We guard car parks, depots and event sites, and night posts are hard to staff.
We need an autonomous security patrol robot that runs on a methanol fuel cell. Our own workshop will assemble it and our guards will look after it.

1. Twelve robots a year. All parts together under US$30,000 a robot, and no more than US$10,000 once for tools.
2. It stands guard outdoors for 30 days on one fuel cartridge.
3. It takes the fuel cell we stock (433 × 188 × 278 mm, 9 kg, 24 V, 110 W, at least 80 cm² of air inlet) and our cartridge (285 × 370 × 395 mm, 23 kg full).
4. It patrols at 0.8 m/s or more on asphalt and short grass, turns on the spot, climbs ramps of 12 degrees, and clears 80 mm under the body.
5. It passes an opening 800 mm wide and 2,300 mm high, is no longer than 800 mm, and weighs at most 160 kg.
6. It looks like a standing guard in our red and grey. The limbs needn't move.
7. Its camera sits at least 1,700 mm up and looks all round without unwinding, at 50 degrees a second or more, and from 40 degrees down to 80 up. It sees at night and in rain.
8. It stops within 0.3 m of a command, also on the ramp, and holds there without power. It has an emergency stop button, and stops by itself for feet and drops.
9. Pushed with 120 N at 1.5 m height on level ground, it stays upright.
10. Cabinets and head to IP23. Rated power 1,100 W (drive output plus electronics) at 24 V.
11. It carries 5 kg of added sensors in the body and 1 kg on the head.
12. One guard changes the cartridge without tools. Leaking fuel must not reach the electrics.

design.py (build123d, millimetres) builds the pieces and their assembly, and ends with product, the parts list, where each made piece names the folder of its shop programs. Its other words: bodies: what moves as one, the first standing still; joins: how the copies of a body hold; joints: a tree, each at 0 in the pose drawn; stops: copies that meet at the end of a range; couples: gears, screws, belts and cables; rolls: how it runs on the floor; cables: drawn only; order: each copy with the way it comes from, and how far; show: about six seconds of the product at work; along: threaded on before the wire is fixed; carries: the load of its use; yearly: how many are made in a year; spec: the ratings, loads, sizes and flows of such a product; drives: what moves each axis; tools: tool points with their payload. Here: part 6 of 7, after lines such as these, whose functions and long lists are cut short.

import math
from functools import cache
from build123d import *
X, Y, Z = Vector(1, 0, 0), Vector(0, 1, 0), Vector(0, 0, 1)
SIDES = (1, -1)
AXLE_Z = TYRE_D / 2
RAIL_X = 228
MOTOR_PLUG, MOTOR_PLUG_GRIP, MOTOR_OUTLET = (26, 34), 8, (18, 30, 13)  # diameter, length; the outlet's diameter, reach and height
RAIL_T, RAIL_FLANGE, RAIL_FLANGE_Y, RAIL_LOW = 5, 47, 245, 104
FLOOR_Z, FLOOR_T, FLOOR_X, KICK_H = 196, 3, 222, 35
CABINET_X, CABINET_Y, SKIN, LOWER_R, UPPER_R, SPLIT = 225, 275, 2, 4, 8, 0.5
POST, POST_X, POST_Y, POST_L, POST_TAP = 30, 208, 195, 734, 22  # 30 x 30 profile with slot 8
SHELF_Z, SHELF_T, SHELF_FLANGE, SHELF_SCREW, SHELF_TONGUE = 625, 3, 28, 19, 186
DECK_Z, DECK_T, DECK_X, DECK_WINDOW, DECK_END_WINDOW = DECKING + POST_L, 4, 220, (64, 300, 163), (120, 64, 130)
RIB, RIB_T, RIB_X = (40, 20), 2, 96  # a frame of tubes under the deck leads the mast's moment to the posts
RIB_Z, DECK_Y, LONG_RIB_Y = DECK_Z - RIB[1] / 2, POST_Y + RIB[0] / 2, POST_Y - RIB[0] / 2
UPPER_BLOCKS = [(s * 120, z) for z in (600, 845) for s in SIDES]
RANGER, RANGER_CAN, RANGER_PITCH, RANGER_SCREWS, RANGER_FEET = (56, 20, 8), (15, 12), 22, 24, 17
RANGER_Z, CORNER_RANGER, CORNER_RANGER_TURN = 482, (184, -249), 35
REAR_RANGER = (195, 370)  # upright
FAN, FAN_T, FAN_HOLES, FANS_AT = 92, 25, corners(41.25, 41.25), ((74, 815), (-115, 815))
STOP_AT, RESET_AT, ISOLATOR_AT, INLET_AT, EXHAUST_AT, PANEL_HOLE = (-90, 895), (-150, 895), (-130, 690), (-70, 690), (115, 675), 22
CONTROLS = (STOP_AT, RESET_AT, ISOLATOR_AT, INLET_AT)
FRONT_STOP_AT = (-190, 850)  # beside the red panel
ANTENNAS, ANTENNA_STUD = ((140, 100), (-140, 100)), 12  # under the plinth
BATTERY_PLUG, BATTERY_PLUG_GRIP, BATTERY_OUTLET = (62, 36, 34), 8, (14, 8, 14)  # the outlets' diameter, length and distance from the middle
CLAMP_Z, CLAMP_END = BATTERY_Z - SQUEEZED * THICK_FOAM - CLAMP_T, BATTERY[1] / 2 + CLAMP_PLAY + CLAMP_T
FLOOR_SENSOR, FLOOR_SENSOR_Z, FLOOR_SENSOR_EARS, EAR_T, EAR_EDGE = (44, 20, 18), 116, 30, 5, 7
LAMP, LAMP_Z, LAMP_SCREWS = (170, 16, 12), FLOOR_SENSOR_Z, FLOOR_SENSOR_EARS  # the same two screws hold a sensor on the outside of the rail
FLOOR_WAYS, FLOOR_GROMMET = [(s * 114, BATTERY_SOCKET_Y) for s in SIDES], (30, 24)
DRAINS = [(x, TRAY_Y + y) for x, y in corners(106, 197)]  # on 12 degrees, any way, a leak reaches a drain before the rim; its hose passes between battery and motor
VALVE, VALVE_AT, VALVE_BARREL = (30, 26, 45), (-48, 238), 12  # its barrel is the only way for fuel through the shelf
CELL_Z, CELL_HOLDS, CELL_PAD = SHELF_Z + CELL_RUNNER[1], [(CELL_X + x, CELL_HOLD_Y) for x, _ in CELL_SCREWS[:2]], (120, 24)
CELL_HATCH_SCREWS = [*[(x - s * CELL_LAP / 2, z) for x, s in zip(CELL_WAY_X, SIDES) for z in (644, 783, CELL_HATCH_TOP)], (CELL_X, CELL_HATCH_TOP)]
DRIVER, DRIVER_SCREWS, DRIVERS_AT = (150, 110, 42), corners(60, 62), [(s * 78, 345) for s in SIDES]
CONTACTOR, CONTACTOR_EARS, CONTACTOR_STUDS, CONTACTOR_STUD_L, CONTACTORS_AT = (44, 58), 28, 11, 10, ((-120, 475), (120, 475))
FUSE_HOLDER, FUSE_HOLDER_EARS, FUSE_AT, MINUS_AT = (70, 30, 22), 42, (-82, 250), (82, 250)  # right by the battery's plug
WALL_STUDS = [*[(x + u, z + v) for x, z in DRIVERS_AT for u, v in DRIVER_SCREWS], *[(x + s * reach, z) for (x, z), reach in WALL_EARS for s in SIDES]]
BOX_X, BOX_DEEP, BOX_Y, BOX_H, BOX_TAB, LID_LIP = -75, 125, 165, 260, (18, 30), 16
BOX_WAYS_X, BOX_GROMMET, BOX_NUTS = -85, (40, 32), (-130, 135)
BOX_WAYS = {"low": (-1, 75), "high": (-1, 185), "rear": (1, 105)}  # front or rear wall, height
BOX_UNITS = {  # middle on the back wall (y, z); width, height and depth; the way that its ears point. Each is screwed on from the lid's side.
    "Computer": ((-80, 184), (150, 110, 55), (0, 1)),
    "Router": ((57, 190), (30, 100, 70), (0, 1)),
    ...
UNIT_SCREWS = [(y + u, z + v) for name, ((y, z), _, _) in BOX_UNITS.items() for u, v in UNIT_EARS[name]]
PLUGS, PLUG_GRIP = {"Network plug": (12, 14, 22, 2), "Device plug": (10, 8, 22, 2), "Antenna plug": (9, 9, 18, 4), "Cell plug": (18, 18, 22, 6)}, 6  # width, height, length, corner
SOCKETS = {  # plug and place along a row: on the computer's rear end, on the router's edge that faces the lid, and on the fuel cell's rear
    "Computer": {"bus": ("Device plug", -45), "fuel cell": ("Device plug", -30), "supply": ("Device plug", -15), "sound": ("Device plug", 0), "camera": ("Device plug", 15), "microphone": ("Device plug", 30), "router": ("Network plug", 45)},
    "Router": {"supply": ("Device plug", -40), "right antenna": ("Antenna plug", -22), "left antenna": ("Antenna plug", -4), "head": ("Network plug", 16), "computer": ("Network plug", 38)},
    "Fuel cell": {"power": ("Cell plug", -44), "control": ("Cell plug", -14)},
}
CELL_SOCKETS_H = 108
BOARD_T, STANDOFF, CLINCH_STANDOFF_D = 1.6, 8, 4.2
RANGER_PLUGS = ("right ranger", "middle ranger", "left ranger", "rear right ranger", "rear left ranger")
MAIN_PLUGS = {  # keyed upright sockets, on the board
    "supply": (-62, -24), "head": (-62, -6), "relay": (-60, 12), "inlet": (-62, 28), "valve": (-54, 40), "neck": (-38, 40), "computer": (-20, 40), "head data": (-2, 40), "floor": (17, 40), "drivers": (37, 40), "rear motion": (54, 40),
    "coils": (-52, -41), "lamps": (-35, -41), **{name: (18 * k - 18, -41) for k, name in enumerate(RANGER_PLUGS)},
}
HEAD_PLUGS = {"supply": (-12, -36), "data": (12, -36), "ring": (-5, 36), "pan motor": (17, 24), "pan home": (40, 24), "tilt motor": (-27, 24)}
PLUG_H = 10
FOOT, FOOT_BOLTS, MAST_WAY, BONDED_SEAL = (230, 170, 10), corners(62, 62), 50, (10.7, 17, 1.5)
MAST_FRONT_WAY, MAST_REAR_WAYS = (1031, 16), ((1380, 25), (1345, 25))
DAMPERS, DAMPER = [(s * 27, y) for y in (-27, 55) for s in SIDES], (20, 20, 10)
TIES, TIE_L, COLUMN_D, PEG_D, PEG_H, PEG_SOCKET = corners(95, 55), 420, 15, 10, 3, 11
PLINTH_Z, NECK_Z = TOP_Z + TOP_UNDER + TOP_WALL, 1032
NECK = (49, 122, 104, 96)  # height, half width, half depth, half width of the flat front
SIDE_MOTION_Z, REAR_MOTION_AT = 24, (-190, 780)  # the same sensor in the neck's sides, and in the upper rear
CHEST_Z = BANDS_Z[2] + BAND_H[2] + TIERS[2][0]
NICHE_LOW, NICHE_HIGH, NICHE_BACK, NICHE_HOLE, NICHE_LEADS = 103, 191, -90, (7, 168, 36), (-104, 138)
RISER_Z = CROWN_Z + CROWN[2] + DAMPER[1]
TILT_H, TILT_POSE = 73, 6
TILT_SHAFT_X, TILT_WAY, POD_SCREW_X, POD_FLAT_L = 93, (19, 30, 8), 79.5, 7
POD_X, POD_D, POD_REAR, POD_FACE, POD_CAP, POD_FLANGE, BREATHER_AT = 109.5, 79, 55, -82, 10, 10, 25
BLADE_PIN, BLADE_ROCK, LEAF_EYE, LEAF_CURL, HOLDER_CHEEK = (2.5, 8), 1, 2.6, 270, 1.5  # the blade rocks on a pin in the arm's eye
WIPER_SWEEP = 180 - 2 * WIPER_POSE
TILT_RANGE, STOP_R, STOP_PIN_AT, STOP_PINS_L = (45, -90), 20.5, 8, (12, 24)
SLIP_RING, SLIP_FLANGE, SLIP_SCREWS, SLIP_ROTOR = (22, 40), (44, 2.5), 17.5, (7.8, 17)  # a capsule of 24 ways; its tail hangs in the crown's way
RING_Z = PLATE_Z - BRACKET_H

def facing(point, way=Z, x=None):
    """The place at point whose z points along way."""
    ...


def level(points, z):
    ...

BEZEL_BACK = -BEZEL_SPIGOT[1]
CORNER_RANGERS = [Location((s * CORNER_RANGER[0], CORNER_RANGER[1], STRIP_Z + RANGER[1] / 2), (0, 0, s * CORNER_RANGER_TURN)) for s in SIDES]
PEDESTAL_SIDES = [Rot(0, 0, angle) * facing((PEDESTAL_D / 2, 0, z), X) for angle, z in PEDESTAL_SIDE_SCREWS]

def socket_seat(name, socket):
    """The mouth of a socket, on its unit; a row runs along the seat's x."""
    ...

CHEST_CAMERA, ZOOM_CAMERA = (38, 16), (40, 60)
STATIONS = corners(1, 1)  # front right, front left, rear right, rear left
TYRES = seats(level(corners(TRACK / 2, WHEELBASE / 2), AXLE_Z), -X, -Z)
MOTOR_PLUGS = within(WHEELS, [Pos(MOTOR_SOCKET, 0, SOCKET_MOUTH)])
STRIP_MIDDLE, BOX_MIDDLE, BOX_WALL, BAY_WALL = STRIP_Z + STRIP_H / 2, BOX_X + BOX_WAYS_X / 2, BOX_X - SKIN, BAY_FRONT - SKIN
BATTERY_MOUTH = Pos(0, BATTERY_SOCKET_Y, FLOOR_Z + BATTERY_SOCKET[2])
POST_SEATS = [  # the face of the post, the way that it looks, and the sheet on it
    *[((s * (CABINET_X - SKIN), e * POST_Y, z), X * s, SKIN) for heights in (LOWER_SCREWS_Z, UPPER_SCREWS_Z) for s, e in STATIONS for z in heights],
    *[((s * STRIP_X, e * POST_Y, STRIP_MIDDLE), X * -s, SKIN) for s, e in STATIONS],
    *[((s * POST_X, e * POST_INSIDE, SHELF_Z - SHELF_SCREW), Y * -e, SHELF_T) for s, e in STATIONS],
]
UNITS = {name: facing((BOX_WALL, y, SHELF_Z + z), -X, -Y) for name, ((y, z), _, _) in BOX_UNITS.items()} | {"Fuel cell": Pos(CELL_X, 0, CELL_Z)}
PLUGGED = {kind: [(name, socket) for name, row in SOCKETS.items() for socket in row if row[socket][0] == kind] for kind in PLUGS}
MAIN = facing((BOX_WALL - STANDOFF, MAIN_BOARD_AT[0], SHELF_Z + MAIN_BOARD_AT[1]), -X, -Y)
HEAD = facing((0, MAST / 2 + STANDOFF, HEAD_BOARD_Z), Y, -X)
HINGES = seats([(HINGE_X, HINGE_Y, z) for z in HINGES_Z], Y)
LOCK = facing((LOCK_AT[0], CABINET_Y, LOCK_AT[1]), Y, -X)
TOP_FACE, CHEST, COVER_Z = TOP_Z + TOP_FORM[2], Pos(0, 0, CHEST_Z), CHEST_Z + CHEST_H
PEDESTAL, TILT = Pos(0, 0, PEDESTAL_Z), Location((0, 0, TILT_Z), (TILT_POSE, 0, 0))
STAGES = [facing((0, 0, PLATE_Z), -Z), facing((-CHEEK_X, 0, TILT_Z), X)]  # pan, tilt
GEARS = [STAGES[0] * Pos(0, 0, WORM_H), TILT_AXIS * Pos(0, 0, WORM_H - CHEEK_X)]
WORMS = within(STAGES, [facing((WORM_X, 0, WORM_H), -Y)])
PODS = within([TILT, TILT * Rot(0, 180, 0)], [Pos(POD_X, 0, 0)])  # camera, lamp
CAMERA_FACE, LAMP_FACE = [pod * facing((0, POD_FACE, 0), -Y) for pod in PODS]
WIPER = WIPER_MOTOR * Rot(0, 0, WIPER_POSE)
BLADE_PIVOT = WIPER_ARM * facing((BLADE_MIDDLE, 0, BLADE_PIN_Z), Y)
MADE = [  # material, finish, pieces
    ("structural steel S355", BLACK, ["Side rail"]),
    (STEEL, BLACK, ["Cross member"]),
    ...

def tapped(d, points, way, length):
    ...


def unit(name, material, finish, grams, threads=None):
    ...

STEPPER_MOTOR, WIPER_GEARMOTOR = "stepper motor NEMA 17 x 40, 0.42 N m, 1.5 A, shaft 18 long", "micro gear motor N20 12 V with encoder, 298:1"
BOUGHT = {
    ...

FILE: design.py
    "Wiper shaft": unit(WIPER_GEARMOTOR, "steel", "steel", 1),
    "Wiper blade": unit("wiper rubber, cut to 34", "rubber EPDM", "black rubber", 0.2),
}
PIECES = {name: {"folder": name.lower().replace(" ", "_"), "material": material, "finish": finish} for material, finish, names in MADE for name in names} | BOUGHT
for wing in ("Right wing", "Left wing"):
    PIECES[wing]["inside"] = "#202322 paint"
PIECES["Mast foot"]["threads"] = tapped(5, level(TIES, 0), Z, FOOT[2])
PIECES["Wiper arm"]["flexible"] = True


def batch(name, size=1, k=0):
    """The names of the k-th set of copies."""
    return [f"{name}-{size * k + n + 1}" for n in range(size)]


def each(*names, k=0):
    return [f"{name}-{k + 1}" for name in names]


def rings(place, k):
    return each(f"{place} inner ring", f"{place} outer ring", k=k)


def joined(how, *pairs):
    return [[a, b, how] for a, b in pairs]


def matched(how, first, second, count, per=1):
    """Joins each copy of first to its copy of second; per copies share one."""
    return [[f"{first}-{k + 1}", f"{second}-{k // per + 1}", how] for k in range(count)]


def clutch(k):
    return each("Worm wheel", "Clutch collar", "Clutch set screw", "Flag pin", "Support ring", k=k) + batch("Disc spring", 2, k) + batch("Clutch circlip", 2, k)


# A worm wheel slips on its shaft only under overload, so it is listed with the shaft's body
WHEEL_NAMES = ["front right wheel", "front left wheel", "rear right wheel", "rear left wheel"]
BODIES = {
    "chassis": ["Floor-1"],
    **{name: each("Axle", "Motor key", "Hub key", "Gearhead output", "Hub", "Rim", "Tyre", k=k) + [c for part in ("Axle inner ring", "End washer", "End screw") for c in batch(part, 2, k)] + batch("Wheel bolt", 4, k) for k, name in enumerate(WHEEL_NAMES)},
    "yoke": each("Pan spindle", "Shaft circlip", "Pan disc", "Slip rotor", "Rotor sleeve", "Seam gasket", "Foot gasket", "Inner spacer") + clutch(0)
    + each("Home sensor", "Worm carrier", "Carrier dowel", "Eccentric bush", "Worm shim", "Stepper", k=1)
    + [c for name in ("Head inner ring", "Cheek", "Cheek stop", "Tilt shell", "Tilt seal") for c in batch(name, 2)] + [c for name in ("Spindle screw", "Cheek screw", "Cheek dowel", "Shell screw", "Seam screw") for c in batch(name, 4)]
    + [c for name in ("Head outer ring", "Home screw", "Carrier screw", "Worm outer ring") for c in batch(name, 2, 1)] + batch("Stepper screw", 4, 1),
    "pods": each("Tilt shaft", "Camera bezel", "Lamp bezel", "Camera window", "Lamp window", "Zoom camera", "Wiper motor", "Wiper seal", "Lens array", "Lamp board", "Collar stop") + clutch(1)
    + ["Shaft circlip-2", "Shaft circlip-3"] + batch("Head inner ring", 2, 1) + [c for name in ("Pod", "Pod cap", "Pod seal", "Breather", "Pod gasket", "Pod screw", "Camera screw", "Lamp board screw", "Sunshield") for c in batch(name, 2)]
    + batch("Shield spacer", 4) + batch("Shield screw", 4) + batch("Bezel screw", 8) + batch("Wiper stop", 2),
    **{f"{axis} worm": each("Worm", "Stepper shaft", "Drive pin", k=k) + batch("Worm inner ring", 2, k) for k, axis in enumerate(("pan", "tilt"))},
    "wiper": each("Wiper shaft", "Wiper hub", "Wiper arm"),
    "blade": each("Blade holder", "Wiper blade", "Blade pin"),
    "door": each("Door", "Lock barrel", "Lock nut") + batch("Door leaf", 2) + batch("Hinge screw", 4, 1) + batch("Hinge nut", 4, 1),
    "lock": each("Lock plug", "Lock cam", "Cam screw"),
    "stop button": ["Stop button-1"],
    "front stop button": ["Stop button-2"],
}
# Screws of wheels, worm stages and head go in with a sealing threadlocker, which is not listed as a join
JOINS = [
    *joined("weld", *[(rail, cross) for rail in batch("Side rail", 2) for cross in batch("Cross member", 2)]),  # MAG fillets
    *joined("weld", ("Mast-1", "Mast foot-1"), ("Mast-1", "Mast crown-1"), ("Mast-1", "Beam pad-1"), *[(strip, plate) for strip in batch("Sensor strip", 2) for plate in ("Ledge-1", "Soffit-1")]),  # TIG
    *matched("weld", "Bay side", "Bay front", 2, 2), *matched("weld", "Cartridge keeper", "Bay front", 1), *matched("weld", "Tongue plate", "Ledge", 1),  # TIG
    *joined("weld", *[(rib, "Deck-1") for rib in batch("Cross rib", 2) + batch("Long rib", 2)], *[(a, b) for a in batch("Long rib", 2) for b in batch("Cross rib", 2)]),  # TIG, in stitches along both edges and beside each mast bolt
    *matched("weld", "Runner", "Spill tray", 2, 2),  # hot air
    *matched("press", "Floor nut", "Floor", 4, 4), *matched("press", "Clamp stud", "Floor", 4, 4), *matched("press", "Underside stud", "Battery clamp", 4, 4), *matched("press", "Hub", "Axle", 4),
    *matched("press", "Wall stud", "Bay front", len(WALL_STUDS), len(WALL_STUDS)), *joined("press", *[(stud, skin) for k, skin in enumerate(("Upper front-1", "Upper rear-1")) for stud in batch("Side stud", 8, k)]),
    *matched("press", "Housing dowel", "Pan housing", 2, 2), *matched("press", "Cheek dowel", "Pan disc", 4, 4), *matched("press", "Drive pin", "Worm", 2),
    *joined("press", ("Carrier dowel-1", "Head plate-1"), ("Collar stop-1", "Clutch collar-2"), *[(pin, "Cheek-2") for pin in ("Carrier dowel-2", *batch("Cheek stop", 2))]),
    *matched("press", "Box nut", "Electronics box", 2, 2), *matched("press", "Lid nut", "Electronics box", 4, 4), *matched("press", "Box standoff", "Electronics box", 4, 4),
    *matched("press", "Unit nut", "Electronics box", len(UNIT_SCREWS), len(UNIT_SCREWS)), *matched("press", "Runner nut", "Shelf", 2, 2), *matched("press", "Sensor stud", "Shelf", 4, 4), *matched("press", "Wiper stop", "Camera bezel", 2, 2),
    *matched("press", "Cell hatch nut", "Upper rear", len(CELL_HATCH_SCREWS), len(CELL_HATCH_SCREWS)), *joined("press", *[(nut, skin) for k, skin in enumerate(("Upper front-1", "Upper rear-1")) for nut in batch("Roof nut", 2, k)]),
    *matched("press", "Motor plug", "Wheel motor", 4), *matched("press", "Battery plug", "Battery", 1),  # plugs are pushed home; their latches are not drawn
    *joined("press", *[(f"{kind}-{k + 1}", f"{name}-1") for kind, sockets in PLUGGED.items() for k, (name, _) in enumerate(sockets)]),
    *matched("press", "Axle inner ring", "Axle", 8, 2), *matched("press", "Worm inner ring", "Worm", 4, 2), *matched("press", "Axle seal", "Bearing housing", 4),
    *matched("press", "Flag pin", "Clutch collar", 2), *joined("press", ("Rotor sleeve-1", "Slip rotor-1"), ("Rotor sleeve-1", "Pan spindle-1")),
    *matched("press", "Tyre", "Rim", 4),  # levered over the rim and held by its air
    *joined("press", ("Worm outer ring-1", "Worm carrier-1"), ("Worm outer ring-3", "Worm carrier-2"), ("Pan seal-1", "Pan housing-1"), *[(f"Head inner ring-{k + 1}", shaft) for k, shaft in enumerate(["Pan spindle-1"] * 2 + ["Tilt shaft-1"] * 2)]),
    *matched("snap", "Bore circlip", "Bearing housing", 4), *matched("snap", "Box grommet", "Electronics box", 3, 3), *matched("snap", "Mast grommet", "Mast", 2, 2), *matched("snap", "Neck grommet", "Mast", 1),
    *joined("snap", ("Shaft circlip-1", "Pan spindle-1"), ("Shaft circlip-2", "Tilt shaft-1"), ("Shaft circlip-3", "Tilt shaft-1"), ("Floor grommet-1", "Floor-1"), ("Floor grommet-2", "Floor-1"), ("Exhaust grommet-1", "Cell hatch-1")),
    *joined("snap", *[(clip, shaft) for k, shaft in enumerate(("Pan spindle-1", "Tilt shaft-1")) for clip in batch("Clutch circlip", 2, k)]), *matched("snap", "Strip grommet", "Sensor strip", 2),
    *joined("glue", *[(block, f"{panel} panel-1") for k, panel in enumerate(("Lower", "Upper")) for block in batch("Panel block", 4, k)]),
    *joined("glue", ("Plinth nose-1", "Plinth-1"), *[(frame, "Neck-1") for frame in batch("Sensor frame", 3)], ("Sensor frame-4", "Upper rear-1"), *zip(batch("Motion sensor", 4), batch("Sensor frame", 4)), ("Chest niche-1", "Chest-1"), ("Microphone-1", "Chest niche-1"),
            ("Speaker-1", "Right wing-1"), ("Speaker-2", "Left wing-1"), ("Forearm-1", "Right upper arm-1"), ("Forearm-2", "Left upper arm-1"),
            ("Camera window-1", "Camera bezel-1"), ("Wiper motor-1", "Camera bezel-1"), ("Lamp window-1", "Lamp bezel-1"), ("Lens array-1", "Lamp window-1"),
            ("Wiper blade-1", "Blade holder-1"), ("Blade pin-1", "Blade holder-1"), ("Wiper arm-1", "Wiper hub-1"), ("Wiper hub-1", "Wiper shaft-1")),
    *matched("glue", "Shoulder cap", "Shoulder band", 2), *matched("glue", "Tip pin", "Forearm", 2), *matched("glue", "Tilt seal", "Tilt shell", 2), *matched("glue", "Pod cap", "Pod", 2),
    *matched("glue", "Roof block", "Cabinet top", 4, 4),
    *matched("glue", "Pod gasket", "Pod", 2), *matched("glue", "Side gasket", "Side panel", 2), *matched("glue", "Cartridge buffer", "Bay front", 2, 2),  # self-adhesive, as are the next
    *joined("glue", ("Seam gasket-1", "Tilt shell-1"), ("Foot gasket-1", "Pan disc-1"), ("Plate gasket-1", "Riser-1"), ("Roof gasket-1", "Mast foot-1"),
            ("Bay gasket-1", "Floor-1"), ("Bay gasket-2", "Shelf-1"), ("Cell gasket-1", "Cell hatch-1"), ("Cell pad-1", "Cross rib-1"), ("Lid gasket-1", "Box lid-1"), ("Battery pad-1", "Battery clamp-1")),
]


def hinge(name, on, moves, place, **more):
    return {"name": name, "type": "hinge", "on": on, "moves": moves, "at": list(place.position), "axis": list(place.z_axis.direction), **more}


JOINTS = [
    *[hinge(name, "chassis", name, facing(tyre.position, X)) for name, tyre in zip(WHEEL_NAMES, TYRES)],
    hinge("pan", "chassis", "yoke", PEDESTAL),
    hinge("tilt", "yoke", "pods", facing(TILT.position, -X), range=[TILT_POSE - end for end in TILT_RANGE]),
    hinge("pan worm", "chassis", "pan worm", WORMS[0]),
    hinge("tilt worm", "yoke", "tilt worm", WORMS[1]),
    hinge("wiper", "pods", "wiper", WIPER, range=[0, WIPER_SWEEP]),
    hinge("blade", "wiper", "blade", BLADE_PIVOT, range=[-BLADE_ROCK, BLADE_ROCK], holds_by="load"),  # the glass sets its angle
    hinge("door", "chassis", "door", facing(HINGES[0].position, -Z), range=[0, 110], after={"lock": 180}, holds_by="hand"),
    hinge("lock", "door", "lock", LOCK, range=[0, 180], holds_by=["Lock plug-1", "Lock barrel-1"]),
    {"name": "stop button", "type": "slide", "on": "chassis", "moves": "stop button", "at": [STOP_AT[0], CABINET_Y, STOP_AT[1]], "axis": [0, -1, 0], "range": [0, 5], "holds_by": ["Stop button-1", "Stop switch-1"]},
    {"name": "front stop button", "type": "slide", "on": "chassis", "moves": "front stop button", "at": [FRONT_STOP_AT[0], -CABINET_Y, FRONT_STOP_AT[1]], "axis": [0, 1, 0], "range": [0, 5], "holds_by": ["Stop button-2", "Stop switch-2"]},
]


def put(copies, way=None, travel=0, *more):
    """One step; further pairs of way and travel go on outward."""
    if way is None:
        return {"put": copies}
    if more:
        return {"put": copies, "path": [list(w * t) for w, t in zip((way, *more[::2]), (travel, *more[1::2]))]}
    return {"put": copies, "from": list(way), "travel": travel}


def aside(name, steps, *way):
    return [{"group": name, "steps": steps}, put([f"@{name}"], *way)]


def wheel_steps(k):
    s, e = STATIONS[k]
    out = X * s
    return [
        *aside(f"axle unit {k + 1}", [put(each("Axle", k=k)), put(rings("Axle", 2 * k), out, 110), put(rings("Axle", 2 * k + 1), -out, 90), put(each("Bearing housing", k=k), out, 140), put(each("Bore circlip", k=k), -out, 70),
                                      put(each("Axle seal", k=k), out, 90), put(each("Motor key", "Hub key", k=k), Y * -e, 60)], -out, 85, -Z, 150),
        put(each("Gearhead", "Gearhead output", "Wheel motor", "Wheel brake", "Wheel encoder", k=k), -out, 75, -Z, 150),
        put(batch("Housing screw", 4, k), out, 90), put(each("Motor plug", k=k), out, 60), put(each("End washer", k=2 * k + 1), -out, 20, -Z, 100), put(each("End screw", k=2 * k + 1), -out, 30, -Z, 100),
        put(each("Hub", k=k), out, 50), put(each("End washer", k=2 * k), out, 20), put(each("End screw", k=2 * k), out, 30),
        *aside(f"wheel {k + 1}", [put(each("Rim", k=k)), put(each("Tyre", k=k), out, 100)], out, 100), put(batch("Wheel bolt", 4, k), out, 80),
    ]


def stage_steps(k):
    """Home sensor, clutch and worm drive of pan or tilt. A press holds the disc springs down while the last circlip goes on."""
    off, side, along, up = STAGES[k].z_axis.direction, STAGES[k].x_axis.direction, WORMS[k].z_axis.direction, WORMS[k].y_axis.direction
    drive = [put(each("Worm carrier", k=k)), put(rings("Worm", 2 * k), along, 15, up, 40),
             *aside(f"worm {k + 1}", [put(each("Worm", k=k)), put(each("Drive pin", k=k), side, 20), put(rings("Worm", 2 * k + 1), along, 20)], along, 70), put(each("Worm shim", k=k), along, 10),
             put(each("Stepper", "Stepper shaft", k=k), along, 30), put(batch("Stepper screw", 4, k), -along, 70)]
    return [
        put(each("Home sensor", k=k), off, 130), put(batch("Home screw", 2, k), off, 130), put(each("Clutch circlip", k=2 * k), off, 140),
        *aside(f"clutch collar {k + 1}", [put(each("Clutch collar", k=k)), put(each("Flag pin", k=k) + batch("Collar stop", k), -off, 20)], off, 140),
        *[put([copy], off, 140) for copy in (*each("Worm wheel", k=k), *batch("Disc spring", 2, k), *each("Support ring", k=k), *each("Clutch circlip", k=2 * k + 1))],
        put(each("Clutch set screw", k=k), GEARS[k].y_axis.direction, 90),
        *aside(f"worm drive {k + 1}", drive, side, 100), put(each("Carrier dowel", "Eccentric bush", k=k), off, 130), put(batch("Carrier screw", 2, k), off, 130),
    ]


def sided(name, size, travel, start=0):
    """Fits the right copies from the right and the left ones from the left."""
    return [put(batch(name, size, start + k), X * s, travel) for k, s in enumerate(SIDES)]


def frame_screws(first, count, travel=40):
    return [put([f"Frame screw-{k + 1}" for k in range(first, first + count) if POST_SEATS[k][1] == way], way, travel) for way in (X, -X, Y, -Y) if any(w == way for _, w, _ in POST_SEATS[first:first + count])]


def panel_steps(k, skin, panel, *first):
    return [put([skin]), *first, *aside(f"red panel {k + 1}", [put([panel]), put(batch("Panel block", 4, k), Y, 30)], -Y, 30), put(batch("Panel screw", 4, k), Y, 300)]


def side_stud_steps(k):
    return [put(batch("Side stud", 4, 2 * k + n) + each("Roof nut", k=2 * k + n), X * -s, 20, Y * SIDES[k], 260) for n, s in enumerate(SIDES)]


def fan_steps(k, travel):
    return [put(each("Fan", k=k), -Y, travel), put(each("Louvre", k=k), Y, 20), put(batch("Fan screw", 4, k), Y, 60), put(batch("Fan nut", 4, k), -Y, travel)]


def plugs_of(name):
    return [f"{kind}-{k + 1}" for kind, sockets in PLUGGED.items() for k, (owner, _) in enumerate(sockets) if owner == name]


def arm_steps(k, upper_arm):
    out = X * SIDES[k]
    lower = [put(each("Forearm", k=k)), put(each("Arm tip", k=k), -Z, 60), put(each("Tip pin", k=k), out, 120)]
    return [*aside(f"arm {k + 1}", [put([upper_arm]), *aside(f"forearm {k + 1}", lower, -Z, 30)], out, 100), put(batch("Arm washer", 2, k), Z, 200), put(batch("Arm screw", 2, k), Z, 200),
            put(each("Shoulder band", k=k), out, 130), put(batch("Shoulder screw", 2, k), out, 60), put(each("Shoulder cap", k=k), Z, 30, out, 150)]


AHEAD, ABOVE = CAMERA_FACE.z_axis.direction, TILT.z_axis.direction
ORDER = [
    put(["Side rail-1"]), put(batch("Cross member", 2), -X, 60), put(["Side rail-2"], -X, 60),
    *aside("floor", [put(["Floor-1"]), put(batch("Floor nut", 4), -Z, 20), put(batch("Clamp stud", 4), Z, 50), put(batch("Floor grommet", 2), Z, 50)], Z, 30),
    put(batch("Post", 4), Z, 50), put(batch("Post screw", 4), -Z, 120), put(batch("Slot nut", len(POST_SEATS)), Z, POST_L), put(batch("Underbody lamp", 2), -Z, 40),
    *sided("Floor sensor", 1, 20, 2), *sided("Lamp screw", 2, 30), put(["Bay gasket-1"], Z, POST_L),
    *aside("tray", [put(["Spill tray-1"]), put(batch("Runner", 2), Z, 20)], Z, POST_L), put(batch("Drain", len(DRAINS)), Z, POST_L), put(batch("Drain nut", len(DRAINS)), -Z, 120),
    *[step for k in range(4) for step in wheel_steps(k)],
    *aside("battery", [put(["Battery clamp-1"]), *[step for k, way in enumerate((-Y, Y)) for step in (put(batch("Underside stud", 2, k), -way, 20, Z, 100), put(each("Floor sensor", k=k), way, 40), put(batch("Underside nut", 2, k), way, 40))],
                       put(["Battery pad-1"], Z, 110), put(["Battery-1"], Z, 110)], -Z, 130), put(batch("Clamp nut", 4), -Z, 120),
    *aside("sensor ledge", [put(["Ledge-1"]), put(["Tongue plate-1"], -Z, 20), put(batch("Sensor strip", 2), Z, 20), put(["Soffit-1"], Z, 20), put(batch("Strip grommet", 2), Y, 60), put(batch("Ranger", 2), -Y, 60),
                            put(batch("Ranger screw", 4), -Z, 20), put(["Ranger-3"], Y, 30, -Z, 40), put(batch("Ranger screw", 2, 2), -Y, 20)], Z, 490), *frame_screws(16, 4),
    *aside("fuel bay", [put(["Bay front-1"]), put(["Cartridge keeper-1"], Y, 20), *sided("Bay side", 1, 20), put(batch("Wall stud", len(WALL_STUDS)), Y, 460), put(batch("Cartridge buffer", 2), Y, 460),
                        put(batch("Motor driver", 2) + batch("Contactor", 2) + each("Fuse holder", "Minus bar"), -Y, 30), put(batch("Wall nut", len(WALL_STUDS)), -Y, 70), put(["Precharge resistor-1"], -Y, 30),
                        put(batch("Terminal nut", 4), -Y, 30)], Z, KICK_H + 1, Y, 540),
    *[put(batch("Bay screw", 4)[k::2], Z, 20, X * s, 80) for k, s in enumerate(SIDES)],
    put(["Cartridge-1"], Y, 480), put(["Cartridge strap-1"], Z, 300), *sided("Strap screw", 1, 80),
    *aside("lock corner", [put(["Lock corner-1"]), put(["Ranger-5"], -Y, 300), put(batch("Ranger screw", 2, 4), Y, 20)], Y, 400),
    *aside("door", [put(["Door-1"]), put(each("Lock barrel", "Lock plug"), Y, 30), put(["Lock nut-1"], -Y, 30), *[put(each("Fixed leaf", "Door leaf", k=k), Y, 20) for k in range(2)], put(["Hinge corner-1"], -Y, 20),
                    put(batch("Hinge screw", 8), Y, 20), put(batch("Hinge nut", 8), -Y, 300), put(["Ranger-4"], -Y, 300), put(batch("Ranger screw", 2, 3), Y, 20)], Y, 400),
    *frame_screws(4, 4, 25), put(["Lock cam-1"], -Y, 15, Z, 550), put(["Cam screw-1"], -Y, 20, Z, 550),
    *aside("shelf", [
        put(["Shelf-1"]), put(batch("Runner nut", 2), -Z, 40), put(batch("Sensor stud", 4), -Z, 40), put(["Bay gasket-2"], -Z, 40), put(["Fuel valve-1"], Z, 60), put(["Valve nut-1"], -Z, 40),
        *aside("box", [
            put(["Electronics box-1"]), put(batch("Box nut", 2), Z, 10, -X, 100), put(batch("Lid nut", 2), X, 10, Y, 30, -X, 30), put(batch("Lid nut", 2, 1), X, 10, -Y, 30, -X, 30), put(batch("Box standoff", 4), X, 20),
            put(batch("Unit nut", len(UNIT_SCREWS)), X, 20), put(batch("Box grommet", 2), -Y, 20), put(["Box grommet-3"], Y, 20)], Z, 20),
        put(batch("Box screw", 2), -Z, 50)], Z, 380),
    *[put(each("Frame screw", k=20 + k), Y * -e, 20, X * s, 40) for k, (s, e) in enumerate(STATIONS)], put(batch("Shelf screw", 2), Z, 320), *[put(each("Shelf nut", k=k), -Z, 15, X * s, 80) for k, s in enumerate(SIDES)],
    *aside("mast", [put(["Mast foot-1"]), put(["Mast-1"], Z, 20), put(["Mast crown-1"], Z, 20), put(["Beam pad-1"], Y, 60), put(batch("Mast grommet", 2), Y, 50), put(["Neck grommet-1"], -Y, 60),
                    *aside("deck", [put(["Deck-1"]), put(batch("Cross rib", 2), -Z, 20), put(batch("Long rib", 2), -Z, 30), put(["Cell pad-1"], -Z, 20)], -Z, 20),
                    put(batch("Mast seal", 4), Z, 850), put(batch("Mast bolt", 4), Z, 850), put(batch("Mast nut", 4), -Z, 30)], Z, 30),
    put(batch("Deck screw", 4), Z, 850),
    *aside("upper front", [*panel_steps(1, "Upper front-1", "Upper panel-1", *side_stud_steps(0)), put(each("Stop switch", "Stop button", k=1), -Y, 60), put(batch("Panel nut", 1, len(CONTROLS)), Y, 300)], -Y, 400),
    *aside("upper rear", [put(["Upper rear-1"]), *side_stud_steps(1), put(batch("Cell hatch nut", len(CELL_HATCH_SCREWS)), -Y, 300), *fan_steps(1, 300),
                          put(each("Stop switch", "Stop button"), Y, 60), put(each("Reset button", "Isolator", "Charge inlet"), Y, 60), put(batch("Panel nut", len(CONTROLS)), -Y, 300),
                          put(["Sensor frame-4"], Y, 20), put(["Motion sensor-4"], Y, 30)], Y, 400),
    *frame_screws(8, 8),
    put(["Rim gasket-1"], Z, 820), put(["Roof gasket-1"], Z, 820), put(batch("Roof washer", 4), Z, 820),
    *aside("cabinet top", [put(["Cabinet top-1"]), put(batch("Antenna", 2), Z, 20), put(batch("Antenna nut", 2), -Z, 20), put(batch("Roof block", 4), -Z, 20)], Z, 850),
    *[put(batch("Roof screw", 4)[k::2], X * s, 30) for k, s in enumerate(SIDES)],
    put(batch("Tie rod", 4), Z, 820),
    *aside("plinth", [put(["Plinth-1"]), put(["Plinth nose-1"], -Y, 40)], Z, 820),
    *aside("neck", [put(["Neck-1"]), put(["Sensor frame-1"], -Y, 20), put(["Motion sensor-1"], -Y, 30), *sided("Sensor frame", 1, 20, 1), *sided("Motion sensor", 1, 30, 1)], Z, 760),
    *[put([f"{height} {layer}-1"], Z, 700) for height in ("Lower", "Middle", "Upper") for layer in ("band", "tier")],
    *aside("chest", [
        put(["Chest-1"]), *aside("niche", [put(["Chest niche-1"]), put(["Microphone-1"], -Y, 40)], Y, 30, Z, 280), put(["Upper chest block-1"], -Y, 40),
        *aside("chest eye", [put(["Lower chest block-1"]), put(["Chest camera-1"], Y, 50), put(batch("Eye screw", 2), Y, 50)], -Y, 40), put(batch("Block screw", 8), Y, 300),
        *[step for k, wing in enumerate(("Right wing-1", "Left wing-1")) for step in aside(f"wing {k + 1}", [put([wing]), put(each("Speaker", "Speaker cone", k=k), -Y, 110)], X * SIDES[k], 30)], *sided("Wing screw", 4, 120)], Z, 480),
    *[put(batch(name, 4, k), Z, 430) for name, k in (("Tie washer", 0), ("Tie spring", 0), ("Tie washer", 1), ("Tie nut", 0))], put(["Shoulder beam-1"], X, 600), put(batch("Beam screw", 2), Y, 120),
    put(batch("Standoff", 4), Y, 120), put(["Head board-1"], Y, 120), put(batch("Board screw", 4, 1), Y, 120), put(["Board cover-1"], Y, 130), put(batch("Hood screw", 2), Y, 120),
    put(["Chest back-1"], Y, 30), put(batch("Hatch screw", 4), Y, 30),
    *arm_steps(0, "Right upper arm-1"), *arm_steps(1, "Left upper arm-1"),
    put(batch("Damper", 4), Z, 30), *aside("chest cover", [put(["Chest cover-1"]), put(["Collar-1"], Z, 20), put(batch("Collar screw", 4), -Z, 80)], Z, 120), put(batch("Cover screw", 4), Z, 140),
    put(["Riser-1"], Z, 50), put(batch("Damper screw", 4), Z, 70), put(["Plate gasket-1"], Z, 20),
    *aside("head", [  # built upside down; a sleeve that bears on both rings presses each pan bearing home
        put(["Pan disc-1"]), put(["Foot gasket-1"], Z, 20), put(batch("Cheek dowel", 4), Z, 20), put(["Pan spindle-1"], -Z, 20), put(batch("Spindle screw", 4), -Z, 110),
        *aside("yoke", [put(["Tilt shaft-1"]), put(rings("Head", 3), -X, 60), put(["Shaft circlip-3"], -X, 60), *aside("left cheek", [put(["Cheek-2"]), put(batch("Cheek stop", 2), X, 30)], X, 160), *stage_steps(1),
                        put(["Cheek-1"], X, 70), put(rings("Head", 2), X, 70), put(["Shaft circlip-2"], X, 60)], Z, 20),
        put(batch("Cheek screw", 4), -Z, 110), *aside("pan housing", [put(["Pan housing-1"]), put(["Pan seal-1"], Z, 20), put(batch("Housing dowel", 2), -Z, 20)], -Z, 100),
        put(rings("Head", 1), -Z, 90), put(["Inner spacer-1", "Bearing spacer-1"], -Z, 90), put(rings("Head", 0), -Z, 70), put(["Shaft circlip-1"], -Z, 60),
        *aside("head base", [put(["Head plate-1"]), put(["Pedestal-1"], Z, 20), put(batch("Pedestal screw", 4), -Z, 30),
                             *[put(each("Pedestal side screw", k=k), side.z_axis.direction, 20) for k, side in enumerate(PEDESTAL_SIDES)]], -Z, 100),
        put(batch("Pan housing screw", 4), -Z, 60), *stage_steps(0),
        *aside("slip ring", [put(["Ring bracket-1"]), put(each("Slip ring", "Slip rotor"), Z, 90), put(batch("Slip ring screw", 2), Z, 70), put(["Rotor sleeve-1"], Z, 70)], -Z, 60),
        put(batch("Bracket screw", 2), -Z, 70)], Z, 90),
    put(batch("Plate screw", 4), Z, 200), put(batch("Plate washer", 4), -Z, 15, Y, 200), put(batch("Plate nut", 4), -Z, 15, Y, 200),
    *aside("right tilt shell", [put(["Tilt shell-1"]), put(["Tilt seal-1"], X, 20), put(["Seam gasket-1"], -X, 20)], X, 100), *aside("left tilt shell", [put(["Tilt shell-2"]), put(["Tilt seal-2"], -X, 20)], -X, 100),
    *sided("Shell screw", 2, 60), *sided("Seam screw", 2, 100),
    *sided("Pod seal", 1, 30),
    *[step for k, s in enumerate(SIDES) for step in aside(f"pod {k + 1}", [put(each("Pod", k=k)), put(each("Pod cap", k=k), -AHEAD, 20), put(each("Breather", k=k), ABOVE * -s, 20)], X * s, 40)],
    put(batch("Pod screw", 2), AHEAD, 90), put(batch("Pod gasket", 2), AHEAD, 20),
    *aside("camera", [put(["Camera bezel-1"]), put(["Camera window-1"], AHEAD, 20), put(["Zoom camera-1"], -AHEAD, 20), put(batch("Camera screw", 2), -AHEAD, 80), put(each("Wiper motor", "Wiper shaft"), -AHEAD, 80),
                      put(["Wiper seal-1"], AHEAD, 20), put(batch("Wiper stop", 2), AHEAD, 20),
                      *aside("wiper", [put(["Wiper hub-1"]), put(["Wiper arm-1"], AHEAD, 10), put(["Blade holder-1"], -AHEAD, 10), put(["Blade pin-1"], BLADE_PIVOT.z_axis.direction, 15),
                                       put(["Wiper blade-1"], -AHEAD, 10)], AHEAD, 20)], AHEAD, 80),
    *aside("lamp", [put(["Lamp bezel-1"]), put(["Lamp window-1"], AHEAD, 20), put(["Lens array-1"], -AHEAD, 20), put(["Lamp board-1"], -AHEAD, 20), put(batch("Lamp board screw", 2), -AHEAD, 20)], AHEAD, 30),
    put(batch("Bezel screw", 8), AHEAD, 30), *sided("Shield spacer", 2, 20), put(batch("Sunshield", 2), ABOVE, 80), *sided("Shield screw", 2, 30),
    # What is serviced goes in last, by the way that it comes out: the fuel cell by its hatch, the units by the left side window and the lid, the battery's plug behind the lower front.
    *aside("fuel cell", [put(["Fuel cell-1"]), put(batch("Cell runner", 2), -Z, 20), put(batch("Cell screw", 4), -Z, 30), put(["Warm air duct-1"], Y, 20), put(batch("Duct screw", 2), Y, 50)], Y, 520),
    put(batch("Runner screw", 2), Z, 25, Y, 80), put(plugs_of("Fuel cell"), Y, 80),
    *aside("cell hatch", [put(["Cell hatch-1"]), put(["Cell gasket-1"], -Y, 20), put(["Exhaust grommet-1"], Y, 20), *fan_steps(0, 60)], Y, 60), put(batch("Cell hatch screw", len(CELL_HATCH_SCREWS)), Y, 30),
    put(each("Computer", "Main board"), -X, 1, Y, 16, -X, 200), put(each("Router", "Amplifier", "Safety relay", "Converter", "Charge fuses", "Service fuses"), -X, 200),
    put(batch("Unit screw", len(UNIT_SCREWS)), -X, 200), put(batch("Board screw", 4), -X, 200), put(plugs_of("Computer"), Y, 12, -X, 200), put(plugs_of("Router"), -X, 120),
    put(["Battery plug-1"], Z, 32, -Y, 120), *aside("lower front", panel_steps(0, "Lower front-1", "Lower panel-1"), -Y, 400), *frame_screws(0, 4, 25),
    *aside("box lid", [put(["Box lid-1"]), put(["Lid gasket-1"], X, 30)], -X, 60), put(batch("Lid screw", 4), -X, 60),  # once every lead is plugged in
    *[step for k, s in enumerate(SIDES) for step in aside(f"side panel {k + 1}", [put(each("Side panel", k=k)), put(each("Side gasket", k=k), X * -s, 10)], X * s, 30)],
    *[put(batch("Side nut", 4, k) + batch("Side nut", 4, k + 2), X * s, 20) for k, s in enumerate(SIDES)],
]


def lead(d, colour, *route, body="chassis"):
    """A cable along straight runs, with round bends. A body's name in the route holds for the points after it."""
    points, bodies = [], []
    for item in route:
        if isinstance(item, str):
            body = item
        else:
            points.append(Vector(item))
            bodies.append(body)
    ways = [(b - a).normalized() for a, b in zip(points, points[1:])]
    runs = [(b - a).length for a, b in zip(points, points[1:])]
    turns = [0, *[math.tan(math.radians(a.get_angle(b)) / 2) for a, b in zip(ways, ways[1:])], 0]
    through = [(bodies[0], points[0], ways[0])]
    for k in range(1, len(points) - 1):
        back = turns[k] * min(4 * d, *[0.99 * runs[n] / (turns[n] + turns[n + 1]) for n in (k - 1, k)])
        through += [(bodies[k], points[k] - ways[k - 1] * back, ways[k - 1]), (bodies[k], points[k] + ways[k] * back, ways[k])]
    through.append((bodies[-1], points[-1], ways[-1]))
    kept = [entry for entry, after in zip(through, through[1:]) if entry is through[0] or (after[1] - entry[1]).length > 1.5] + through[-1:]
    return {"d": d, "finish": f"{colour} rubber", "through": [[name, [round(v, 2) for v in point], [round(v, 3) for v in way]] for name, point, way in kept]}


def plug(board, place, rise):
    """The last run of a cable, down into a socket on a board."""
    return [(board * Pos(*place, BOARD_T + PLUG_H + height)).position for height in (rise, 0)]

def main_plug(name, rise=20):
    return plug(MAIN, MAIN_PLUGS[name], rise)


def head_plug(name, rise=20):
    return plug(HEAD, HEAD_PLUGS[name], rise)


def terminal(name, across, up, rise=20):
    """The last run of a cable, onto the face of a unit in the electronics box."""
    return [(UNITS[name] * Pos(across, up, BOX_UNITS[name][1][2] + height)).position for height in (rise, 0)]


def box_way(name, u, v, outside):
    """From a distance outside an end wall of the electronics box, in through its grommet."""
    e, z = BOX_WAYS[name]
    return [(BOX_X + BOX_WAYS_X + u, e * y, SHELF_Z + z + v) for y in (outside, BOX_Y - 35)]


def front_way(u, v, z):
    """From a height ahead of the fuel bay, up and into the electronics box."""
    way = box_way("low", u, v, 203 + v)
    return [(*way[0][:2], z), *way]


def under(name, across, depth, drop):
    """The last run of a cable, up into the terminals on a unit's underside."""
    return [(UNITS[name] * Pos(across, -BOX_UNITS[name][1][1] / 2 - low, depth)).position for low in (drop, 0)]


def socket(name, port, rise=15):
    """The last run of a cable, into its plug."""
    length = PLUGS[SOCKETS[name][port][0]][2]
    return [(UNITS[name] * socket_seat(name, port) * Pos(0, 0, length + height)).position for height in (rise, 0)]


def computer(port, depth):
    """From a depth in the box, down beside the computer and into a plug."""
    run = socket("Computer", port)
    return [(BOX_WALL - depth, run[0].Y, run[0].Z), *run]


def on_wall(x, z, *depths):
    """Points ahead of the fuel bay's front wall."""
    return [(x, BAY_WALL - depth, z) for depth in depths]


def high_way(u, v):
    """From over the electronics box, into its front wall by a drip loop."""
    way = box_way("high", u, v, 203 + v)
    lane, near, z = way[0]
    return [(lane, near - 40, UNDER_RIBS), (lane, near - 40, z - 50), (lane, near, z - 50), *way]


def mast_way(x, y, start):
    """From a height in the mast, past the fuel cell's shoulder and under the deck's ribs, into the electronics box."""
    way = high_way(1.5 * x, 1.5 * y)
    return [(x, y, start), (x, y, RIB_Z - 2), (BOX_X + 10, y, UNDER_RIBS), (way[0][0], y, UNDER_RIBS), *way]


def motor_way(k):
    """From a motor's plug, between the encoders and over motor and gearhead, up to its driver."""
    (s, e), (_, reach, high), z = STATIONS[k], MOTOR_OUTLET, FLOOR_Z - 11
    start, lane = (MOTOR_PLUGS[k] * Pos(reach, 0, high)).position, s * (FLOOR_WAY_X + 11 - 4 * e)
    return [start, (start.X, 6 * e, AXLE_Z), (lane, 6 * e, z), (lane, -165, z), *[(s * (FLOOR_WAY_X - 1 - 4 * e), FLOOR_WAY_Y - 5, top) for top in (z, DRIVER_FOOT)]]


def battery_way(s, place):
    """From the battery's plug, by a loop that lets it be pulled, to the fuse or the minus bar."""
    d, length, x = BATTERY_OUTLET
    start, loop = (BATTERY_MOUTH * Pos(s * x, -BATTERY_PLUG[1] / 2 - length, d)).position, 82
    return [start, *on_wall(start.X, start.Z, loop), *on_wall(place[0] - s * HOLDER_STUD, place[1], loop, FUSE_HOLDER[2])]


def from_head_board(name, rise, x, z):
    """Down out of the board's cover, to a way into the mast."""
    points = head_plug(name, rise)[::-1]
    return [*points, (x, points[-1].Y, z)]


def in_pod(k, *points):
    return [(PODS[k] * Pos(point)).position for point in points]


def tilt_way(k, y):
    """From the slip ring, through a slack loop and the tilt shaft, into a pod."""
    slot, s = TILT_WAY[0] + 4 * y, SIDES[k]
    return ["yoke", (2, y, ROTOR_Z), (2, y, 1882), (slot + 6, y - 38, 1882), (slot, y - 38, 1912), "pods", *[(TILT * Pos(p)).position for p in ((slot, 0, -30), (slot, 0, 0), (s * (POD_X + 8), 0, 0))]]


UNDER_RIBS, ROTOR_Z, STATOR_Z, HOLDER_STUD = (DECK_Z - RIB[1] + SHELF_Z + BOX_H) / 2, RING_Z + SLIP_ROTOR[1], RING_Z - SLIP_RING[1], 16
UNDER_RISER = RISER_Z - DAMPER[1] / 2
(FLOOR_WAY_X, FLOOR_WAY_Y), (HIGH_WAY, _), (LOW_WAY, _) = FLOOR_WAYS[0], *MAST_REAR_WAYS
SENSOR_TOP, END_SENSOR_Y, SIDE_SENSOR_X = FLOOR_SENSOR_Z + FLOOR_SENSOR[1] / 2, CLAMP_END + FLOOR_SENSOR[2] / 2, RAIL_X + RAIL_T + FLOOR_SENSOR[2] / 2
DRIVER_TOP, DRIVER_FOOT = [DRIVERS_AT[0][1] + s * DRIVER[1] / 2 for s in SIDES]
K1_IN, K1_OUT, K2_IN, K2_OUT = [x + s * CONTACTOR_STUDS for x, _ in CONTACTORS_AT for s in (-1, 1)]
K_Z, K_DEEP, CAMERA_BACK = CONTACTORS_AT[0][1], CONTACTOR[1], POD_FACE - BEZEL_BACK + ZOOM_CAMERA[1]

# Rails:
#   24 V battery: battery, its plug, a lead of 0.12 m, fuse 100 A, the stud of the charge fuses, isolator, the stud of the service fuses, both contactors, drivers (16 mm2). The minus bar is bonded to the frame.
#   On the battery's side of the isolator: fuel cell (4.5 A, fuse 7.5 A) and inlet (charger 10 A, fuse 15 A), 2.5 mm2; both fans (fuse 2 A), which run for as long as their thermostats are warm.
#   Turned off, the isolator opens the fuel cell's enable line and lets the fuel valve close; the cell runs down with its fans on, and only the inlet charges.
#   24 V drives, 52 A rated and 100 A for seconds. Each channel (30 A) feeds one motor (13 A, 26 A peak), its brake and its encoder by one hybrid cable.
#   The controller closes the first contactor, waits while the resistor on the studs of the second charges the drivers, then closes the second. A plug in the inlet breaks the feed of both coils.
#   24 V services, 1.3 mm2: main board and head board (fuse 7.5 A), converter (7.5 A), safety relay (2 A).
#   Thin leads have fuses on the main board: run rail 3 A; inlet switch and contactor coils 1 A; blue lamps, fuel valve and floor sensors 2 A.
#   12 V, 8 A from the converter: computer, router, amplifier. The head board makes 12 V for the zoom camera, 15 V for the infrared lamp (0.7 A) and, from the run rail, 12 V for the wiper.
#   5 V, 1 A on each of the two boards: controllers, rangers (fired in turn), motion sensors, home sensors.
#   Data: the computer is master of one RS-485 bus (both boards, both drivers, floor sensors), reads the fuel cell by RS-232, and takes the microphone and the chest camera.
#   The main board biases the bus, and each board stays off it until its controller runs.
#   A lead to a lamp, fan, valve, sensor or unit is one sheath round all its cores, the return too
# Each stop button has two contacts, in series with those of the other; they feed the safety relay. At once it cuts the run rail (pan, tilt, wiper) and the drivers' quick-stop line; after 1 s it drops both contactors, and the brakes close.
# It starts again only by the reset button, and only if both mirror contacts show the contactors open.
# The quick-stop line also runs through the outputs of the four floor sensors, so a foot or an edge in the way stops the robot without the computer. Those at the ends see both wheel tracks from
# 90 ahead of the tyres; those at the sides watch a turn.
# The drivers brake at 2 m/s2, but never with more than 12 N m a wheel: 337 N, where 410 N would lift the upper wheels on 12 degrees. The inertial sensor holds the speed to 0.4 m/s on slopes.
# The brakes give 17.5 N m a wheel: 490 N, 1.7 times what the laden robot pulls on 12 degrees. They can't tip it: the trailing wheels skid as they unload, and the leading pair gives only 245 N.
# The head board carries both stepper drivers (1.5 A a phase); the tilt motor, its home sensor, the camera, the wiper and the lamp are reached through the slip ring.
# The wiper's bridge limits its current. After each wipe, and at each start, it runs on to its first stop until its count stands still, and zeroes it there.
CABLES = [
    lead(7, "red", *battery_way(-1, FUSE_AT)),
    lead(7, "black", *battery_way(1, MINUS_AT)),
    lead(7, "red", *on_wall(FUSE_AT[0] - HOLDER_STUD, FUSE_AT[1], FUSE_HOLDER[2], 58), *on_wall(-168, FUSE_AT[1], 58), *front_way(-8, -6, 340), *terminal("Charge fuses", 30, -10, 56)),
    lead(7, "red", *terminal("Charge fuses", -25, 10, 41)[::-1], *box_way("rear", 7, -7, 198)[::-1], *[(ISOLATOR_AT[0] + 5, y, ISOLATOR_AT[1]) for y in (198, CABINET_Y - 45)]),
    lead(7, "red", *terminal("Service fuses", 12, 10, 50)[::-1], *box_way("rear", -2, -10, 203)[::-1], *[(ISOLATOR_AT[0] - 5, y, ISOLATOR_AT[1] - 4) for y in (203, CABINET_Y - 45)]),
    lead(7, "red", *terminal("Service fuses", 30, -10, 46)[::-1], *front_way(2, -9, 525)[::-1], *on_wall(K1_IN, 525, 84), *on_wall(K1_IN, K_Z, 84, K_DEEP)),
    lead(7, "red", *on_wall(K1_OUT, K_Z, K_DEEP, 81), *on_wall(K2_IN, K_Z, 81, K_DEEP)),
    lead(7, "red", *on_wall(K2_OUT, K_Z, K_DEEP, 82), *on_wall(K2_OUT, 427, 82, 25), *on_wall(K2_OUT, DRIVER_TOP, 25)),
    *[lead(d, colour, *[(s * x, BAY_WALL - depth, z + rise) for s in SIDES for rise in (0, bow)[::s]]) for d, colour, x, depth, z, bow in ((7, "red", 35, 24, DRIVER_TOP, 26), (4, "grey", 60, 14, DRIVER_TOP, 22))],
    lead(7, "black", *[(MINUS_AT[0], BAY_WALL - 14, z) for z in (MINUS_AT[1] + FUSE_HOLDER[1] / 2, DRIVER_FOOT)]),
    lead(7, "black", *[(s * 35, BAY_WALL - 20, DRIVER_FOOT - drop) for s in SIDES for drop in (0, 22)[::s]]),
    *[lead(7, "orange", *motor_way(k)) for k in range(4)],
    lead(4, "grey", *on_wall(-125, DRIVER_TOP, 25), *on_wall(-125, 430, 25), *front_way(1, -1, 430), *main_plug("drivers", 56)),
    lead(3, "blue", *[(x, -42, z) for x, z in ((LAMP[2] - RAIL_X, LAMP_Z), (-188, LAMP_Z), (-188, 180))], (-112, -42, 180), (-98, -130, 180), *[(-110, FLOOR_WAY_Y + 6, z) for z in (180, 226)], *front_way(-5, 9, 226), *main_plug("lamps", 60)),
    lead(3, "blue", *[(s * x, y, z) for s in SIDES for x, y, z in ((RAIL_X - LAMP[2], 42, LAMP_Z), (188, 42, LAMP_Z), (188, 42, 186), (121, 42, 186), (121, 200, 186), (98, 215, 180), (98, 232, 172))[::s]]),
    lead(4, "black", *[(-8, -END_SENSOR_Y, z) for z in (SENSOR_TOP, 165)], (-103, -END_SENSOR_Y, 165), *[(-107, FLOOR_WAY_Y + 2, z) for z in (176, 220)], *front_way(-4, 3, 220), *main_plug("floor", 62)),
    lead(4, "black", *[(x, e * END_SENSOR_Y, z) for e in SIDES for x, z in ((8, SENSOR_TOP), (8, 160), (98, 160))[::e]]),
    *[lead(4, "black", *[(s * x, s * y, z) for x, y, z in ((16, END_SENSOR_Y, SENSOR_TOP), (16, END_SENSOR_Y, 145), (98, END_SENSOR_Y, 145), (98, 0, 130), (SIDE_SENSOR_X, 0, 140), (SIDE_SENSOR_X, 0, SENSOR_TOP))]) for s in SIDES],
    lead(5, "black", *on_wall(MINUS_AT[0] + HOLDER_STUD, MINUS_AT[1], FUSE_HOLDER[2], 68), *on_wall(-170, 300, 68), *front_way(-10, 2, 380), *terminal("Service fuses", 15, -15, 58)),
    lead(5, "black", *terminal("Service fuses", -10, -8, 22)[::-1], *terminal("Charge fuses", -10, 8, 22)),
    lead(4, "green", *on_wall(*MINUS_AT, FUSE_HOLDER[2], 44), *on_wall(*WALL_STUDS[1], 44, 13)),
    lead(3, "green", *on_wall(*WALL_STUDS[3], 13, 36), *on_wall(60, 590, 31), *[(UPPER_BLOCKS[0][0], y, z) for y, z in ((-245, 620), (-245, 851), (SKIN - CABINET_Y, 851))]),
    lead(4, "grey", *on_wall(K1_IN + 11, K_Z + CONTACTOR[0] / 2, 20), *on_wall(K1_IN + 11, 517, 20), *front_way(9, -3, 517), *main_plug("coils", 52)),
    lead(3, "yellow", *on_wall(K1_IN + 11, K_Z + CONTACTOR[0] / 2, 36), *on_wall(K1_IN + 11, 530, 36), *front_way(11, 3, 530), *under("Safety relay", 15, 72, 22)),
    lead(4, "grey", *[(x, BAY_WALL - 28, K_Z + z) for (x, _), s in zip(CONTACTORS_AT, SIDES) for z in (CONTACTOR[0] / 2, 38)[::s]]),
    lead(3, "black", *[(10, y, z) for y, z in ((2 * SKIN + RANGER[2] - CABINET_Y, RANGER_Z), (-240, RANGER_Z), (-240, 533))], *front_way(1, 5, 533), *main_plug("middle ranger", 58)),
    *[lead(3, "black", *[(place * Pos(-s * 18, y, 2)).position for y in (RANGER[2] / 2, 45)], *front_way(4 + 2 * s, 9 - 2 * s, 575), *main_plug(name, 58 + 3 * s)) for place, s, name in zip(CORNER_RANGERS, SIDES, RANGER_PLUGS[::2])],
    *[lead(3, "black", *[(s * x, y, z) for x, y, z in ((REAR_RANGER[0], CABINET_Y - SKIN - RANGER[2], 385), (REAR_RANGER[0], 235, 385), (176, 215, 470), (176, -170, 520))],
           *([(160, -222, 522)] if s > 0 else []), *front_way(-10, 2 * s + 3, 522), *main_plug(name, 66 + 2 * s)) for s, name in zip(SIDES, RANGER_PLUGS[3:])],
    lead(5, "black", *socket("Fuel cell", "power", 18)[::-1], *box_way("rear", 10, 2, 256), *terminal("Charge fuses", 5, 0, 38)),
    lead(3, "grey", *socket("Fuel cell", "control", 11)[::-1], *box_way("rear", 8, 8, 249), (BOX_WALL - 78, 40, SHELF_Z + 120), *computer("fuel cell", 80)),
    lead(2, "yellow", *socket("Fuel cell", "control", 24)[::-1], *[(ISOLATOR_AT[0], 262, z) for z in (CELL_Z + CELL_SOCKETS_H, ISOLATOR_AT[1] + PANEL_HOLE / 2)]),
    lead(3, "black", *[(x, VALVE_AT[1], SHELF_Z + 30) for x in (VALVE_AT[0] - VALVE[0] / 2, -170)], *box_way("rear", -10, -3, VALVE_AT[1]), *main_plug("valve", 68)),
    lead(5, "black", *[(INLET_AT[0], y, INLET_AT[1]) for y in (CABINET_Y - 30, 212)], *box_way("rear", 3, -1, 212), *terminal("Charge fuses", 15, 10, 45)),
    lead(2, "grey", *[(INLET_AT[0], y, INLET_AT[1] + 7) for y in (CABINET_Y - 30, 216)], *box_way("rear", -3, -2, 216), *main_plug("inlet", 64)),
    lead(4, "yellow", *[(STOP_AT[0] - 7, y, STOP_AT[1]) for y in (CABINET_Y - 45, 200)], (-157, 200, STOP_AT[1]), *box_way("rear", 3, 5, 200), *under("Safety relay", 12, 80, 30)),
    lead(4, "yellow", *[(FRONT_STOP_AT[0] + 7, -y, FRONT_STOP_AT[1]) for y in (CABINET_Y - 45, 192)], (-156, -192, FRONT_STOP_AT[1]), *box_way("high", 4, -11, 192), (BOX_WALL - 84, 30, SHELF_Z + 113), *under("Safety relay", 0, 92, 27)),
    lead(3, "blue", *[(RESET_AT[0], y, RESET_AT[1]) for y in (CABINET_Y - 40, 208)], *box_way("rear", -3, 4, 208), *under("Safety relay", 6, 86, 31)),
    lead(3, "black", *[(FANS_AT[1][0], 258, FANS_AT[1][1] - FAN / 2 - drop) for drop in (0, 18)], *box_way("rear", 2, 11, 240), *terminal("Charge fuses", -15, -10, 46)),
    lead(3, "black", *[(x - s * (FAN / 2 + out), 262, z - drop) for (x, z), s in zip(FANS_AT, SIDES) for out, drop in ((0, 0), (20, 0), (20, 55))[::s]]),  # with slack for the hatch
    lead(4, "red", *terminal("Service fuses", 30, 15, 34)[::-1], *main_plug("supply", 48)),
    lead(4, "red", *terminal("Service fuses", 20, 5, 37)[::-1], *terminal("Converter", 0, -25, 17)),
    lead(3, "red", *terminal("Service fuses", -10, 12, 15)[::-1], *under("Safety relay", 11, 50, 20)),
    lead(4, "yellow", *main_plug("relay", 44)[::-1], *under("Safety relay", 15, 62, 20)),
    lead(3, "red", *terminal("Converter", 6, 25, 15)[::-1], *computer("supply", 70)),
    lead(3, "red", *terminal("Converter", -8, 12, 52)[::-1], *socket("Router", "supply")),
    lead(3, "red", *terminal("Converter", -8, 25, 16)[::-1], *under("Amplifier", 4, 38, 28)),
    lead(3, "black", *main_plug("computer", 48)[::-1], *computer("bus", 66)),
    lead(4, "grey", *socket("Router", "computer")[::-1], *computer("router", 107)),
    lead(3, "black", *computer("sound", 48)[::-1], (BOX_WALL - 48, 34, SHELF_Z + 122), *under("Amplifier", 4, 30, 28)),
    lead(3, "black", *[(x, ANTENNAS[0][1], z) for x, z in ((ANTENNAS[0][0], TOP_FACE - 10), (ANTENNAS[0][0], RIB_Z), (180, RIB_Z), (180, UNDER_RIBS))], (180, -230, UNDER_RIBS), *high_way(11, -4), *socket("Router", "right antenna")),
    lead(3, "black", *[(*ANTENNAS[1], z) for z in (TOP_FACE - 10, UNDER_RIBS)], *high_way(-5, 11), *socket("Router", "left antenna")),
    lead(5, "black", *from_head_board("supply", 24, 0, LOW_WAY + 5), *mast_way(0, 1, LOW_WAY + 5), *main_plug("head", 50)),
    lead(3, "grey", *from_head_board("data", 18, -6, LOW_WAY), *mast_way(-6, -3, LOW_WAY), *main_plug("head data", 60)),
    lead(4, "grey", *mast_way(-6, 4, STATOR_Z), *socket("Router", "head")),
    lead(3, "black", (0, 16 - NECK[2], MAST_FRONT_WAY[0]), *mast_way(-2, -8, MAST_FRONT_WAY[0]), *main_plug("neck", 56)),
    *[lead(2, "black", *[(s * x, y, NECK_Z + z) for x, y, z in ((NECK[1] - 16, 0, SIDE_MOTION_Z), (80, 0, SIDE_MOTION_Z), (60, -68, 10), (6, -68, 0), (6, 16 - NECK[2], 0))]) for s in SIDES],  # the side sensors share the neck's lead
    lead(2, "black", *[(REAR_MOTION_AT[0] + 5, y, REAR_MOTION_AT[1]) for y in (CABINET_Y - 16, 230)], *box_way("rear", -9, 6, 214), *main_plug("rear motion", 70)),
    lead(2.5, "#ff6a10", *[(x, y, CHEST_Z + z) for x, y, z in ((145, -52, 203), (131, -52, 175), (134, -108, 168), (168, -120, 190), (160, -112, 228), (140, -105, 233), (100, -105, 233), (100, *NICHE_LEADS), (62, *NICHE_LEADS),
                                                               (14, -106, 128), (14, -104, 160), (14, -66, 162), (60, -55, 140), (60, 66, 40))], (6, 66, LOW_WAY - 3), *mast_way(6, 4, LOW_WAY - 3), (BOX_WALL - 64, 25, SHELF_Z + 122), *under("Amplifier", -4, 22, 28)),
    lead(2.5, "#ff6a10", *[(-x, y, CHEST_Z + z) for x, y, z in ((150, -50, 227), (140, -50, 262), (146, -110, 262), (146, -105, 236), (100, -105, 236), (100, *NICHE_LEADS), (62, *NICHE_LEADS),
                                                                (4, -104, 142), (1, -104, 170), (1, -66, 170), (60, -55, 140), (60, 72, 34))], (0, 72, LOW_WAY - 7), *mast_way(7, -1, LOW_WAY - 7), (BOX_WALL - 62, 25, SHELF_Z + 118), *under("Amplifier", -4, 14, 32)),
